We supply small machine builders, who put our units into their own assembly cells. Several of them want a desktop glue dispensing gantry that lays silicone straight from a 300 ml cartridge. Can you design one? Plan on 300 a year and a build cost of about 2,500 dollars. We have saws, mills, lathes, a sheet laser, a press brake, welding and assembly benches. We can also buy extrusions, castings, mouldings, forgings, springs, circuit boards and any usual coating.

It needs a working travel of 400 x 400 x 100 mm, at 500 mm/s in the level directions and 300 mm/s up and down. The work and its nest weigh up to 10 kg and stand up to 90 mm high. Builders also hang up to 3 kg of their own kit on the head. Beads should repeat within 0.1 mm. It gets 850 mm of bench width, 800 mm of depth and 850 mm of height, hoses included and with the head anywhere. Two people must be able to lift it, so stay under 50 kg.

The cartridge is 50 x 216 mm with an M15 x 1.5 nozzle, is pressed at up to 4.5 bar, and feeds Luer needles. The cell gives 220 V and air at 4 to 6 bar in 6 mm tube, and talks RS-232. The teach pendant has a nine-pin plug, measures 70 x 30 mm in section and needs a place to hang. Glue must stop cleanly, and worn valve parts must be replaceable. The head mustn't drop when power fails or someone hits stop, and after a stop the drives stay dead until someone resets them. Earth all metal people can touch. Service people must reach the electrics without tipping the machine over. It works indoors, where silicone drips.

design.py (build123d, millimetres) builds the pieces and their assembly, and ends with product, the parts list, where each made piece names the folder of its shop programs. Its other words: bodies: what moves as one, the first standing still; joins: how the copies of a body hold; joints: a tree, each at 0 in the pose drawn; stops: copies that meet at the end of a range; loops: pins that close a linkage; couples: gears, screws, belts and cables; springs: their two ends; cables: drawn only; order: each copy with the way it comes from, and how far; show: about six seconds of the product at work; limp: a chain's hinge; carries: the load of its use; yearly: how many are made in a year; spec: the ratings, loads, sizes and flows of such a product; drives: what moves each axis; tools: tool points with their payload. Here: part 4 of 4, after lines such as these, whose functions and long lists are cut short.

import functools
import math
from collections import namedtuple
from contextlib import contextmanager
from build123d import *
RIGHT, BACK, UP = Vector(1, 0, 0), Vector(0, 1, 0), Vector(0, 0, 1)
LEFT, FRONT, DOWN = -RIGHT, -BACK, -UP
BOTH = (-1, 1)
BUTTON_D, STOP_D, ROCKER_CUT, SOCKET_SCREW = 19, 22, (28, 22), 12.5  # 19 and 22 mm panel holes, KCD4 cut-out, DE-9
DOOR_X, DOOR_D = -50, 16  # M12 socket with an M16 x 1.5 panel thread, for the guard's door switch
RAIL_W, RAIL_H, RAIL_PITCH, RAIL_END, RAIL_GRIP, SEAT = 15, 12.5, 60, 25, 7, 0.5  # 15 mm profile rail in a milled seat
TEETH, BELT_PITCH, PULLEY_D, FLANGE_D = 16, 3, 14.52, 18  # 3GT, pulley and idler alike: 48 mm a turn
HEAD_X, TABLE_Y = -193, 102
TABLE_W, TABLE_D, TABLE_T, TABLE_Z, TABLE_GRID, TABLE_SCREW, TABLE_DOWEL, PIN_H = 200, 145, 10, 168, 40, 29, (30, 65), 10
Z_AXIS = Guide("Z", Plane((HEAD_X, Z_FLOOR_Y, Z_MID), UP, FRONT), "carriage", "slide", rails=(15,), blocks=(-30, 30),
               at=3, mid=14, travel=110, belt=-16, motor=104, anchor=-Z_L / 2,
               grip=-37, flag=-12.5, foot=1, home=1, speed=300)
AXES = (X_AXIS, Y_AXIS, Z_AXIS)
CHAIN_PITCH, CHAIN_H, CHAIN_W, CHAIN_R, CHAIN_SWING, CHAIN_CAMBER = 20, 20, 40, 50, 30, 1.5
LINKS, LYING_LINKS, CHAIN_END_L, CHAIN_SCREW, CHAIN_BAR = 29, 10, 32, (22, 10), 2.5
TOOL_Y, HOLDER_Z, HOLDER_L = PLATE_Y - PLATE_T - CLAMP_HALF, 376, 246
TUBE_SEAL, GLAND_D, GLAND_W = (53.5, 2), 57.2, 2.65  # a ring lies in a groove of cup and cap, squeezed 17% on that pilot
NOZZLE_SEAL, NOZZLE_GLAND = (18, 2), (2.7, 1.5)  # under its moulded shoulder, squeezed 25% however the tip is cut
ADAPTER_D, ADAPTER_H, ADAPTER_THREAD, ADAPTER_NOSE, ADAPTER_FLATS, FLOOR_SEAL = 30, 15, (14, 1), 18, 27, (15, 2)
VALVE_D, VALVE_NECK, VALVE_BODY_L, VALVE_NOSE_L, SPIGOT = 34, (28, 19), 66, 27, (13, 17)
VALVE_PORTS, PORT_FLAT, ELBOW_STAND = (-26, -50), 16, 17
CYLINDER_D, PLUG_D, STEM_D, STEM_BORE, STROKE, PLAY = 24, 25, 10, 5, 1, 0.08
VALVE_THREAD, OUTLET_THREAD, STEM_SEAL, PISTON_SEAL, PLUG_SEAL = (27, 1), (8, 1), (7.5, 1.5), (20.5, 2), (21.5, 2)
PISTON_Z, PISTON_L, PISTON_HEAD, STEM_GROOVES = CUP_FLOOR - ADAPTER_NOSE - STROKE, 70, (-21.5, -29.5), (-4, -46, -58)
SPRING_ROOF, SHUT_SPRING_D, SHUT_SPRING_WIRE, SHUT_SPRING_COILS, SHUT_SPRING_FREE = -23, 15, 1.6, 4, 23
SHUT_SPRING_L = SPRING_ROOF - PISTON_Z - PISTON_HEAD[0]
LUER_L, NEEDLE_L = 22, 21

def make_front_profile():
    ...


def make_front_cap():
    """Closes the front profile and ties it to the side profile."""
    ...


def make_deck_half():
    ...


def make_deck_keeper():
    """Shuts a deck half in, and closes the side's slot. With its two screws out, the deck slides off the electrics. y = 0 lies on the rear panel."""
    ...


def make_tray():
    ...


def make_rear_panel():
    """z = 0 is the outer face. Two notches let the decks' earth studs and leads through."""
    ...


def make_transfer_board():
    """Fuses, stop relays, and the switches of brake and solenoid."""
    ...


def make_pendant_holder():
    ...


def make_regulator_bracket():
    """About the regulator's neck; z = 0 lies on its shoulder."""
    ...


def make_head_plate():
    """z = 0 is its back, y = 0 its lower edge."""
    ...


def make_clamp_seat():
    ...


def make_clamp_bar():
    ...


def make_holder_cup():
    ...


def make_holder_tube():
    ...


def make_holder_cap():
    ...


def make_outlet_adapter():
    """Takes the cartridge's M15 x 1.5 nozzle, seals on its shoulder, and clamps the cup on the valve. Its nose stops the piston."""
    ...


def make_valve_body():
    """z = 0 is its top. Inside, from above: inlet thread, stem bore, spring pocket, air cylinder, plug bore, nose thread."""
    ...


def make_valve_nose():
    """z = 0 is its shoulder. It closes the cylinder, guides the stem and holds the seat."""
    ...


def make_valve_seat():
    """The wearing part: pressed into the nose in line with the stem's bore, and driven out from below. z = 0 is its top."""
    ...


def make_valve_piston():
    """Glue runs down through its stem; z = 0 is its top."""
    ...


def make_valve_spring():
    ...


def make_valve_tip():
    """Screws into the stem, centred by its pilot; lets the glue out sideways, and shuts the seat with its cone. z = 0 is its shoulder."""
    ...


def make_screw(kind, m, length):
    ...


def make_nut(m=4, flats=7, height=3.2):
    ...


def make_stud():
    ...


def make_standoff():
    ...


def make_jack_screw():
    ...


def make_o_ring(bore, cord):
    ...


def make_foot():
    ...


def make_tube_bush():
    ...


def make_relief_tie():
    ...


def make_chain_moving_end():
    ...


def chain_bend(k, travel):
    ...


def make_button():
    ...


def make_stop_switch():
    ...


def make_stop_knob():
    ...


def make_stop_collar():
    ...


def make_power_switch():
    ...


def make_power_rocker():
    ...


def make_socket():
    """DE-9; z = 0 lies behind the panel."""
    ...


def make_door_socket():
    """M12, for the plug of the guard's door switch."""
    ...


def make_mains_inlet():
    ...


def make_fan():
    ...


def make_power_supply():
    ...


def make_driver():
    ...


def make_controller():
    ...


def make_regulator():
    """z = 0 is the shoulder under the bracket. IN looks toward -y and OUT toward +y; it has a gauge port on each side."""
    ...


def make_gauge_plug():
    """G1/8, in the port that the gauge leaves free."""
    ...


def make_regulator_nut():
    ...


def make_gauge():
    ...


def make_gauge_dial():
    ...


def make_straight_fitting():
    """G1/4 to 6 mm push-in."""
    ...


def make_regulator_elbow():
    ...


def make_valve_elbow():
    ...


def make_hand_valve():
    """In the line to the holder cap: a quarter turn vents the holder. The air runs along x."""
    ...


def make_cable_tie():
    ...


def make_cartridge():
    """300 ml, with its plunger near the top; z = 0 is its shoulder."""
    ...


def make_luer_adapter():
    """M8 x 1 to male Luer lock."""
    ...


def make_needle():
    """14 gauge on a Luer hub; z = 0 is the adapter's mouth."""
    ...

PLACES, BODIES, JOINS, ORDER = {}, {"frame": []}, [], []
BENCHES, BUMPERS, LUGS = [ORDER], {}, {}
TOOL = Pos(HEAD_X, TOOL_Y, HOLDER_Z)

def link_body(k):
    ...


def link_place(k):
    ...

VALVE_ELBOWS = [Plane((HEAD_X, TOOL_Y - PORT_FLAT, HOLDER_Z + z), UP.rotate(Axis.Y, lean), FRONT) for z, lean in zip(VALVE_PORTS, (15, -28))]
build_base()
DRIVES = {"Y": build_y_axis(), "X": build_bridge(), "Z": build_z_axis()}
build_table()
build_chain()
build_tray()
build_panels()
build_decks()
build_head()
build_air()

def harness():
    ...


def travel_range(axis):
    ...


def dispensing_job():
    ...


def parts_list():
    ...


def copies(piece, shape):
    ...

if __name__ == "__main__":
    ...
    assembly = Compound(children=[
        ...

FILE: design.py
        *copies("Chain moving end", make_chain_moving_end()),  # Chain moving end
        *copies("Relief tie", make_relief_tie()),  # Relief tie
        *copies("Front profile", make_front_profile()),  # Front profile
        *copies("Stud", make_stud()),  # Stud
        *copies("Nut", make_nut()),  # Nut
        *copies("Button", make_button()),  # Button
        *copies("Button nut", make_nut(BUTTON_D, 22, 3)),  # Button nut
        *copies("Stop collar", make_stop_collar()),  # Stop collar
        *copies("Stop switch", make_stop_switch()),  # Stop switch
        *copies("Stop knob", make_stop_knob()),  # Stop knob
        *copies("Stop nut", make_nut(STOP_D, 26, 5)),  # Stop nut
        *copies("Power switch", make_power_switch()),  # Power switch
        *copies("Power rocker", make_power_rocker()),  # Power rocker
        *copies("Socket", make_socket()),  # Socket
        *copies("Jack screw", make_jack_screw()),  # Jack screw
        *copies("Front cap", make_front_cap()),  # Front cap
        *copies("Deck half", make_deck_half()),  # Deck half
        *copies("Deck keeper", make_deck_keeper()),  # Deck keeper
        *copies("Rear panel", make_rear_panel()),  # Rear panel
        *copies("Mains inlet", make_mains_inlet()),  # Mains inlet
        *copies("Small nut", make_nut(3, 5.5, 2.4)),  # Small nut
        *copies("Fan", make_fan()),  # Fan
        *copies("Door socket", make_door_socket()),  # Door socket
        *copies("Door nut", make_nut(DOOR_D, 19, 5)),  # Door nut
        *copies("Tray", make_tray()),  # Tray
        *copies("Standoff", make_standoff()),  # Standoff
        *copies("Power supply", make_power_supply()),  # Power supply
        *copies("Driver", make_driver()),  # Driver
        *copies("Controller", make_controller()),  # Controller
        *copies("Transfer board", make_transfer_board()),  # Transfer board
        *copies("Foot", make_foot()),  # Foot
        *copies("Head plate", make_head_plate()),  # Head plate
        *copies("Clamp seat", make_clamp_seat()),  # Clamp seat
        *copies("Valve body", make_valve_body()),  # Valve body
        *copies("Valve spring", make_valve_spring()),  # Valve spring
        *copies("Valve piston", make_valve_piston()),  # Valve piston
        *copies("Stem seal", make_o_ring(*STEM_SEAL)),  # Stem seal
        *copies("Piston seal", make_o_ring(*PISTON_SEAL)),  # Piston seal
        *copies("Valve tip", make_valve_tip()),  # Valve tip
        *copies("Valve nose", make_valve_nose()),  # Valve nose
        *copies("Valve seat", make_valve_seat()),  # Valve seat
        *copies("Plug seal", make_o_ring(*PLUG_SEAL)),  # Plug seal
        *copies("Luer adapter", make_luer_adapter()),  # Luer adapter
        *copies("Needle", make_needle()),  # Needle
        *copies("Valve elbow", make_valve_elbow()),  # Valve elbow
        *copies("Holder cup", make_holder_cup()),  # Holder cup
        *copies("Floor seal", make_o_ring(*FLOOR_SEAL)),  # Floor seal
        *copies("Outlet adapter", make_outlet_adapter()),  # Outlet adapter
        *copies("Nozzle seal", make_o_ring(*NOZZLE_SEAL)),  # Nozzle seal
        *copies("Clamp bar", make_clamp_bar()),  # Clamp bar
        *copies("Tube seal", make_o_ring(*TUBE_SEAL)),  # Tube seal
        *copies("Cartridge", make_cartridge()),  # Cartridge
        *copies("Holder tube", make_holder_tube()),  # Holder tube
        *copies("Holder cap", make_holder_cap()),  # Holder cap
        *copies("Straight fitting", make_straight_fitting()),  # Straight fitting
        *copies("Regulator bracket", make_regulator_bracket()),  # Regulator bracket
        *copies("Regulator", make_regulator()),  # Regulator
        *copies("Regulator nut", make_regulator_nut()),  # Regulator nut
        *copies("Gauge", make_gauge()),  # Gauge
        *copies("Gauge plug", make_gauge_plug()),  # Gauge plug
        *copies("Gauge dial", make_gauge_dial()),  # Gauge dial
        *copies("Regulator elbow", make_regulator_elbow()),  # Regulator elbow
        *copies("Tube bush", make_tube_bush()),  # Tube bush
        *copies("Hand valve", make_hand_valve()),  # Hand valve
        *copies("Cable tie", make_cable_tie()),  # Cable tie
        *copies("Pendant holder", make_pendant_holder()),  # Pendant holder
        *copies("Button screw M3x10", make_screw("Button", 3, 10)),  # Button screw M3x10
        *copies("Button screw M3x16", make_screw("Button", 3, 16)),  # Button screw M3x16
        *copies("Button screw M3x6", make_screw("Button", 3, 6)),  # Button screw M3x6
        *copies("Button screw M3x8", make_screw("Button", 3, 8)),  # Button screw M3x8
        *copies("Button screw M4x10", make_screw("Button", 4, 10)),  # Button screw M4x10
        *copies("Button screw M4x30", make_screw("Button", 4, 30)),  # Button screw M4x30
        *copies("Button screw M4x5", make_screw("Button", 4, 5)),  # Button screw M4x5
        *copies("Button screw M4x6", make_screw("Button", 4, 6)),  # Button screw M4x6
        *copies("Button screw M5x12", make_screw("Button", 5, 12)),  # Button screw M5x12
        *copies("Button screw M5x16", make_screw("Button", 5, 16)),  # Button screw M5x16
        *copies("Cap screw M3x12", make_screw("Cap", 3, 12)),  # Cap screw M3x12
        *copies("Cap screw M3x20", make_screw("Cap", 3, 20)),  # Cap screw M3x20
        *copies("Cap screw M3x8", make_screw("Cap", 3, 8)),  # Cap screw M3x8
        *copies("Cap screw M4x10", make_screw("Cap", 4, 10)),  # Cap screw M4x10
        *copies("Cap screw M4x12", make_screw("Cap", 4, 12)),  # Cap screw M4x12
        *copies("Cap screw M4x30", make_screw("Cap", 4, 30)),  # Cap screw M4x30
        *copies("Cap screw M5x12", make_screw("Cap", 5, 12)),  # Cap screw M5x12
        *copies("Cap screw M5x16", make_screw("Cap", 5, 16)),  # Cap screw M5x16
        *copies("Cap screw M6x16", make_screw("Cap", 6, 16)),  # Cap screw M6x16
        *copies("Cap screw M8x40", make_screw("Cap", 8, 40)),  # Cap screw M8x40
        *copies("Countersunk screw M4x20", make_screw("Countersunk", 4, 20)),  # Countersunk screw M4x20
        *copies("Countersunk screw M5x12", make_screw("Countersunk", 5, 12)),  # Countersunk screw M5x12
        *copies("Set screw M3x5", make_screw("Set", 3, 5)),  # Set screw M3x5
    ])

product = {
    "name": "Desktop glue dispensing gantry",
    "yearly": 300,
    "pieces": parts_list(),
    "bodies": BODIES,
    "joins": JOINS,
    "joints": [
        *[{"name": a.name, "type": "slide", "on": a.on, "moves": a.moves, "at": a.frame.from_local_coords((a.at, a.rails[0], RAIL_H / 2)),
           "axis": a.frame.x_dir, "range": travel_range(a)} for a in AXES],
        *[{"name": f"{a.name} {wheel}", "type": "hinge", "on": a.on, "moves": f"{a.name} {wheel}", "at": DRIVES[a.name][centre], "axis": a.frame.z_dir}
          for a in AXES for wheel, centre in (("rotor", "shaft"), ("idler", "pin"))],
        {"name": "valve", "type": "slide", "on": "slide", "moves": "valve piston", "at": TOOL.position + UP * (PISTON_Z + PISTON_HEAD[0]),
         "axis": UP, "range": [0, STROKE]},
        # The first hinge's range leaves out the camber, as the beam lies under it
        *[{"name": f"chain {k}", "type": "hinge", "on": link_body(k - 1), "moves": link_body(k), "at": link_place(k).position, "axis": FRONT,
           "range": [-CHAIN_CAMBER * (k > LYING_LINKS) - chain_bend(k, 0), CHAIN_SWING - chain_bend(k, 0)], "limp": True} for k in range(LYING_LINKS, LINKS)]],
    "loops": [{"between": [link_body(LINKS - 1), "carriage"], "at": link_place(LINKS).position, "axis": FRONT}],
    "stops": [
        *[{"joint": a.name, "at": end, "between": [DRIVES[a.name]["rider"], BUMPERS[a.name, s]]} for a in AXES for s, end in zip(BOTH, travel_range(a))],
        {"joint": "valve", "at": 0, "between": ["Valve tip-1", "Valve seat-1"]},
        {"joint": "valve", "at": STROKE, "between": ["Valve piston-1", "Outlet adapter-1"]}],
    "couples": [
        *[{"follows": f"{name} rotor", "drive": name, "ratio": 360 / (TEETH * BELT_PITCH), "between": [d["pulley"], d["plate"]], "belt": d["belt"]}
          for name, d in DRIVES.items()],
        *[{"follows": f"{name} idler", "drive": f"{name} rotor", "between": [d["roller"], d["pulley"]], "belt": d["belt"]} for name, d in DRIVES.items()]],
    # 1.5 N m holding and 0.72 N m at 625 rpm, on a pitch radius of 7.64 mm; the valve's piston at 5 and 6 bar
    # The Z brake holds 130 N without power; the slide weighs 57 N with 3 kg on top of its tool
    "drives": [*[{"joint": a.name, "by": DRIVES[a.name]["motor"], "rated": 94, "peak": 188, "speed": a.speed, "brake": a is Z_AXIS} for a in AXES],
               {"joint": "valve", "by": ["Valve body-1", "Valve piston-1"], "rated": 185, "peak": 220, "speed": 50}],
    "tools": [{"on": "Needle-1", "at": TOOL.position + DOWN * (VALVE_BODY_L + VALVE_NOSE_L + SPIGOT[1] + LUER_L + NEEDLE_L), "payload_kg": 3},
              {"on": "Table-1", "at": [0, TABLE_Y, TABLE_Z + TABLE_T], "payload_kg": 10}],
    "carries": [{"on": ["Table-1"], "newtons": 100}, {"on": ["Head plate-1"], "newtons": 30}],
    "springs": [
        {"copy": "Valve spring-1", "from": ["slide", TOOL.position + UP * SPRING_ROOF], "to": ["valve piston", TOOL.position + UP * (SPRING_ROOF - SHUT_SPRING_L)]}],
    # Mains, 220 V 2 A: fused inlet, two-pole rocker, power supply (6 mm cords).
    # Earth (3 mm, on push-on sleeves): inlet, rear panel stud, tray studs; from these to the supply, the beam, the front profile and both deck halves.
    # 24 V, 14.6 A from the supply, 10 A fuse on the transfer board (6 mm lead). Behind 2 A: controller 0.4 A (4 mm) and the reset button (3 mm).
    #   Behind 1 A: fan 0.1 A (two 2 mm wires). Only the three drivers' plugs are alike.
    # Armed 24 V, 0.35 A behind 1 A, the stop button's closed contact (4 mm lead; its second contact tells the controller)
    #   and, in line with it, the guard's door switch (4 mm lead to its socket): both relays' coils,
    #   and through a transistor each the Z brake, 0.2 A, and the solenoid, 0.1 A (two 2 mm wires each). After a stop only the reset button arms it again.
    # Switched 24 V, 6 A, behind two relays whose rest contacts the controller reads; the first charges the drivers through 10 ohms, the second bridges these:
    #   X, Y and Z drivers, 2 A each (4 mm), which give their motors 3 A a phase (5 mm). The brake is lifted once the Z motor holds.
    # Controller: step, direction and enable to each driver (4 mm), three buttons and three home sensors (3 mm), pendant socket, RS-232.
    # The X motor lead and the air climb the right column, the others the left; Z motor, brake, Z sensor, solenoid and air go on through the chain.
    # Air, 4 to 6 bar in 6 mm tube: side regulator, solenoid, both valve ports; from the tee: head regulator, hand valve, holder cap.
    "cables": harness(),
    "order": ORDER,
    "show": dispensing_job(),
    "spec": {
        "grams": 42500,
        "volts": 220, "watts": 350,
        "loads": [{"in": "Holder tube-1", "bar": 4.5}],
        "flows": [
            {"of": "silicone glue", "bar": 4.5, "in": TOOL.position + UP * 12, "out": TOOL.position + DOWN * 125,
             "open": {"valve": STROKE}, "shut": {"valve": 0}},
            {"of": "air", "bar": 6, "in": VALVE_ELBOWS[1].from_local_coords((4, 0, ELBOW_STAND)), "out": TOOL.position + Vector(0, 8, VALVE_PORTS[1] + 2)},
            {"of": "air", "bar": 4.5, "in": TOOL.position + UP * (HOLDER_L + 4), "out": TOOL.position + UP * (HOLDER_L - 30)}]},
}
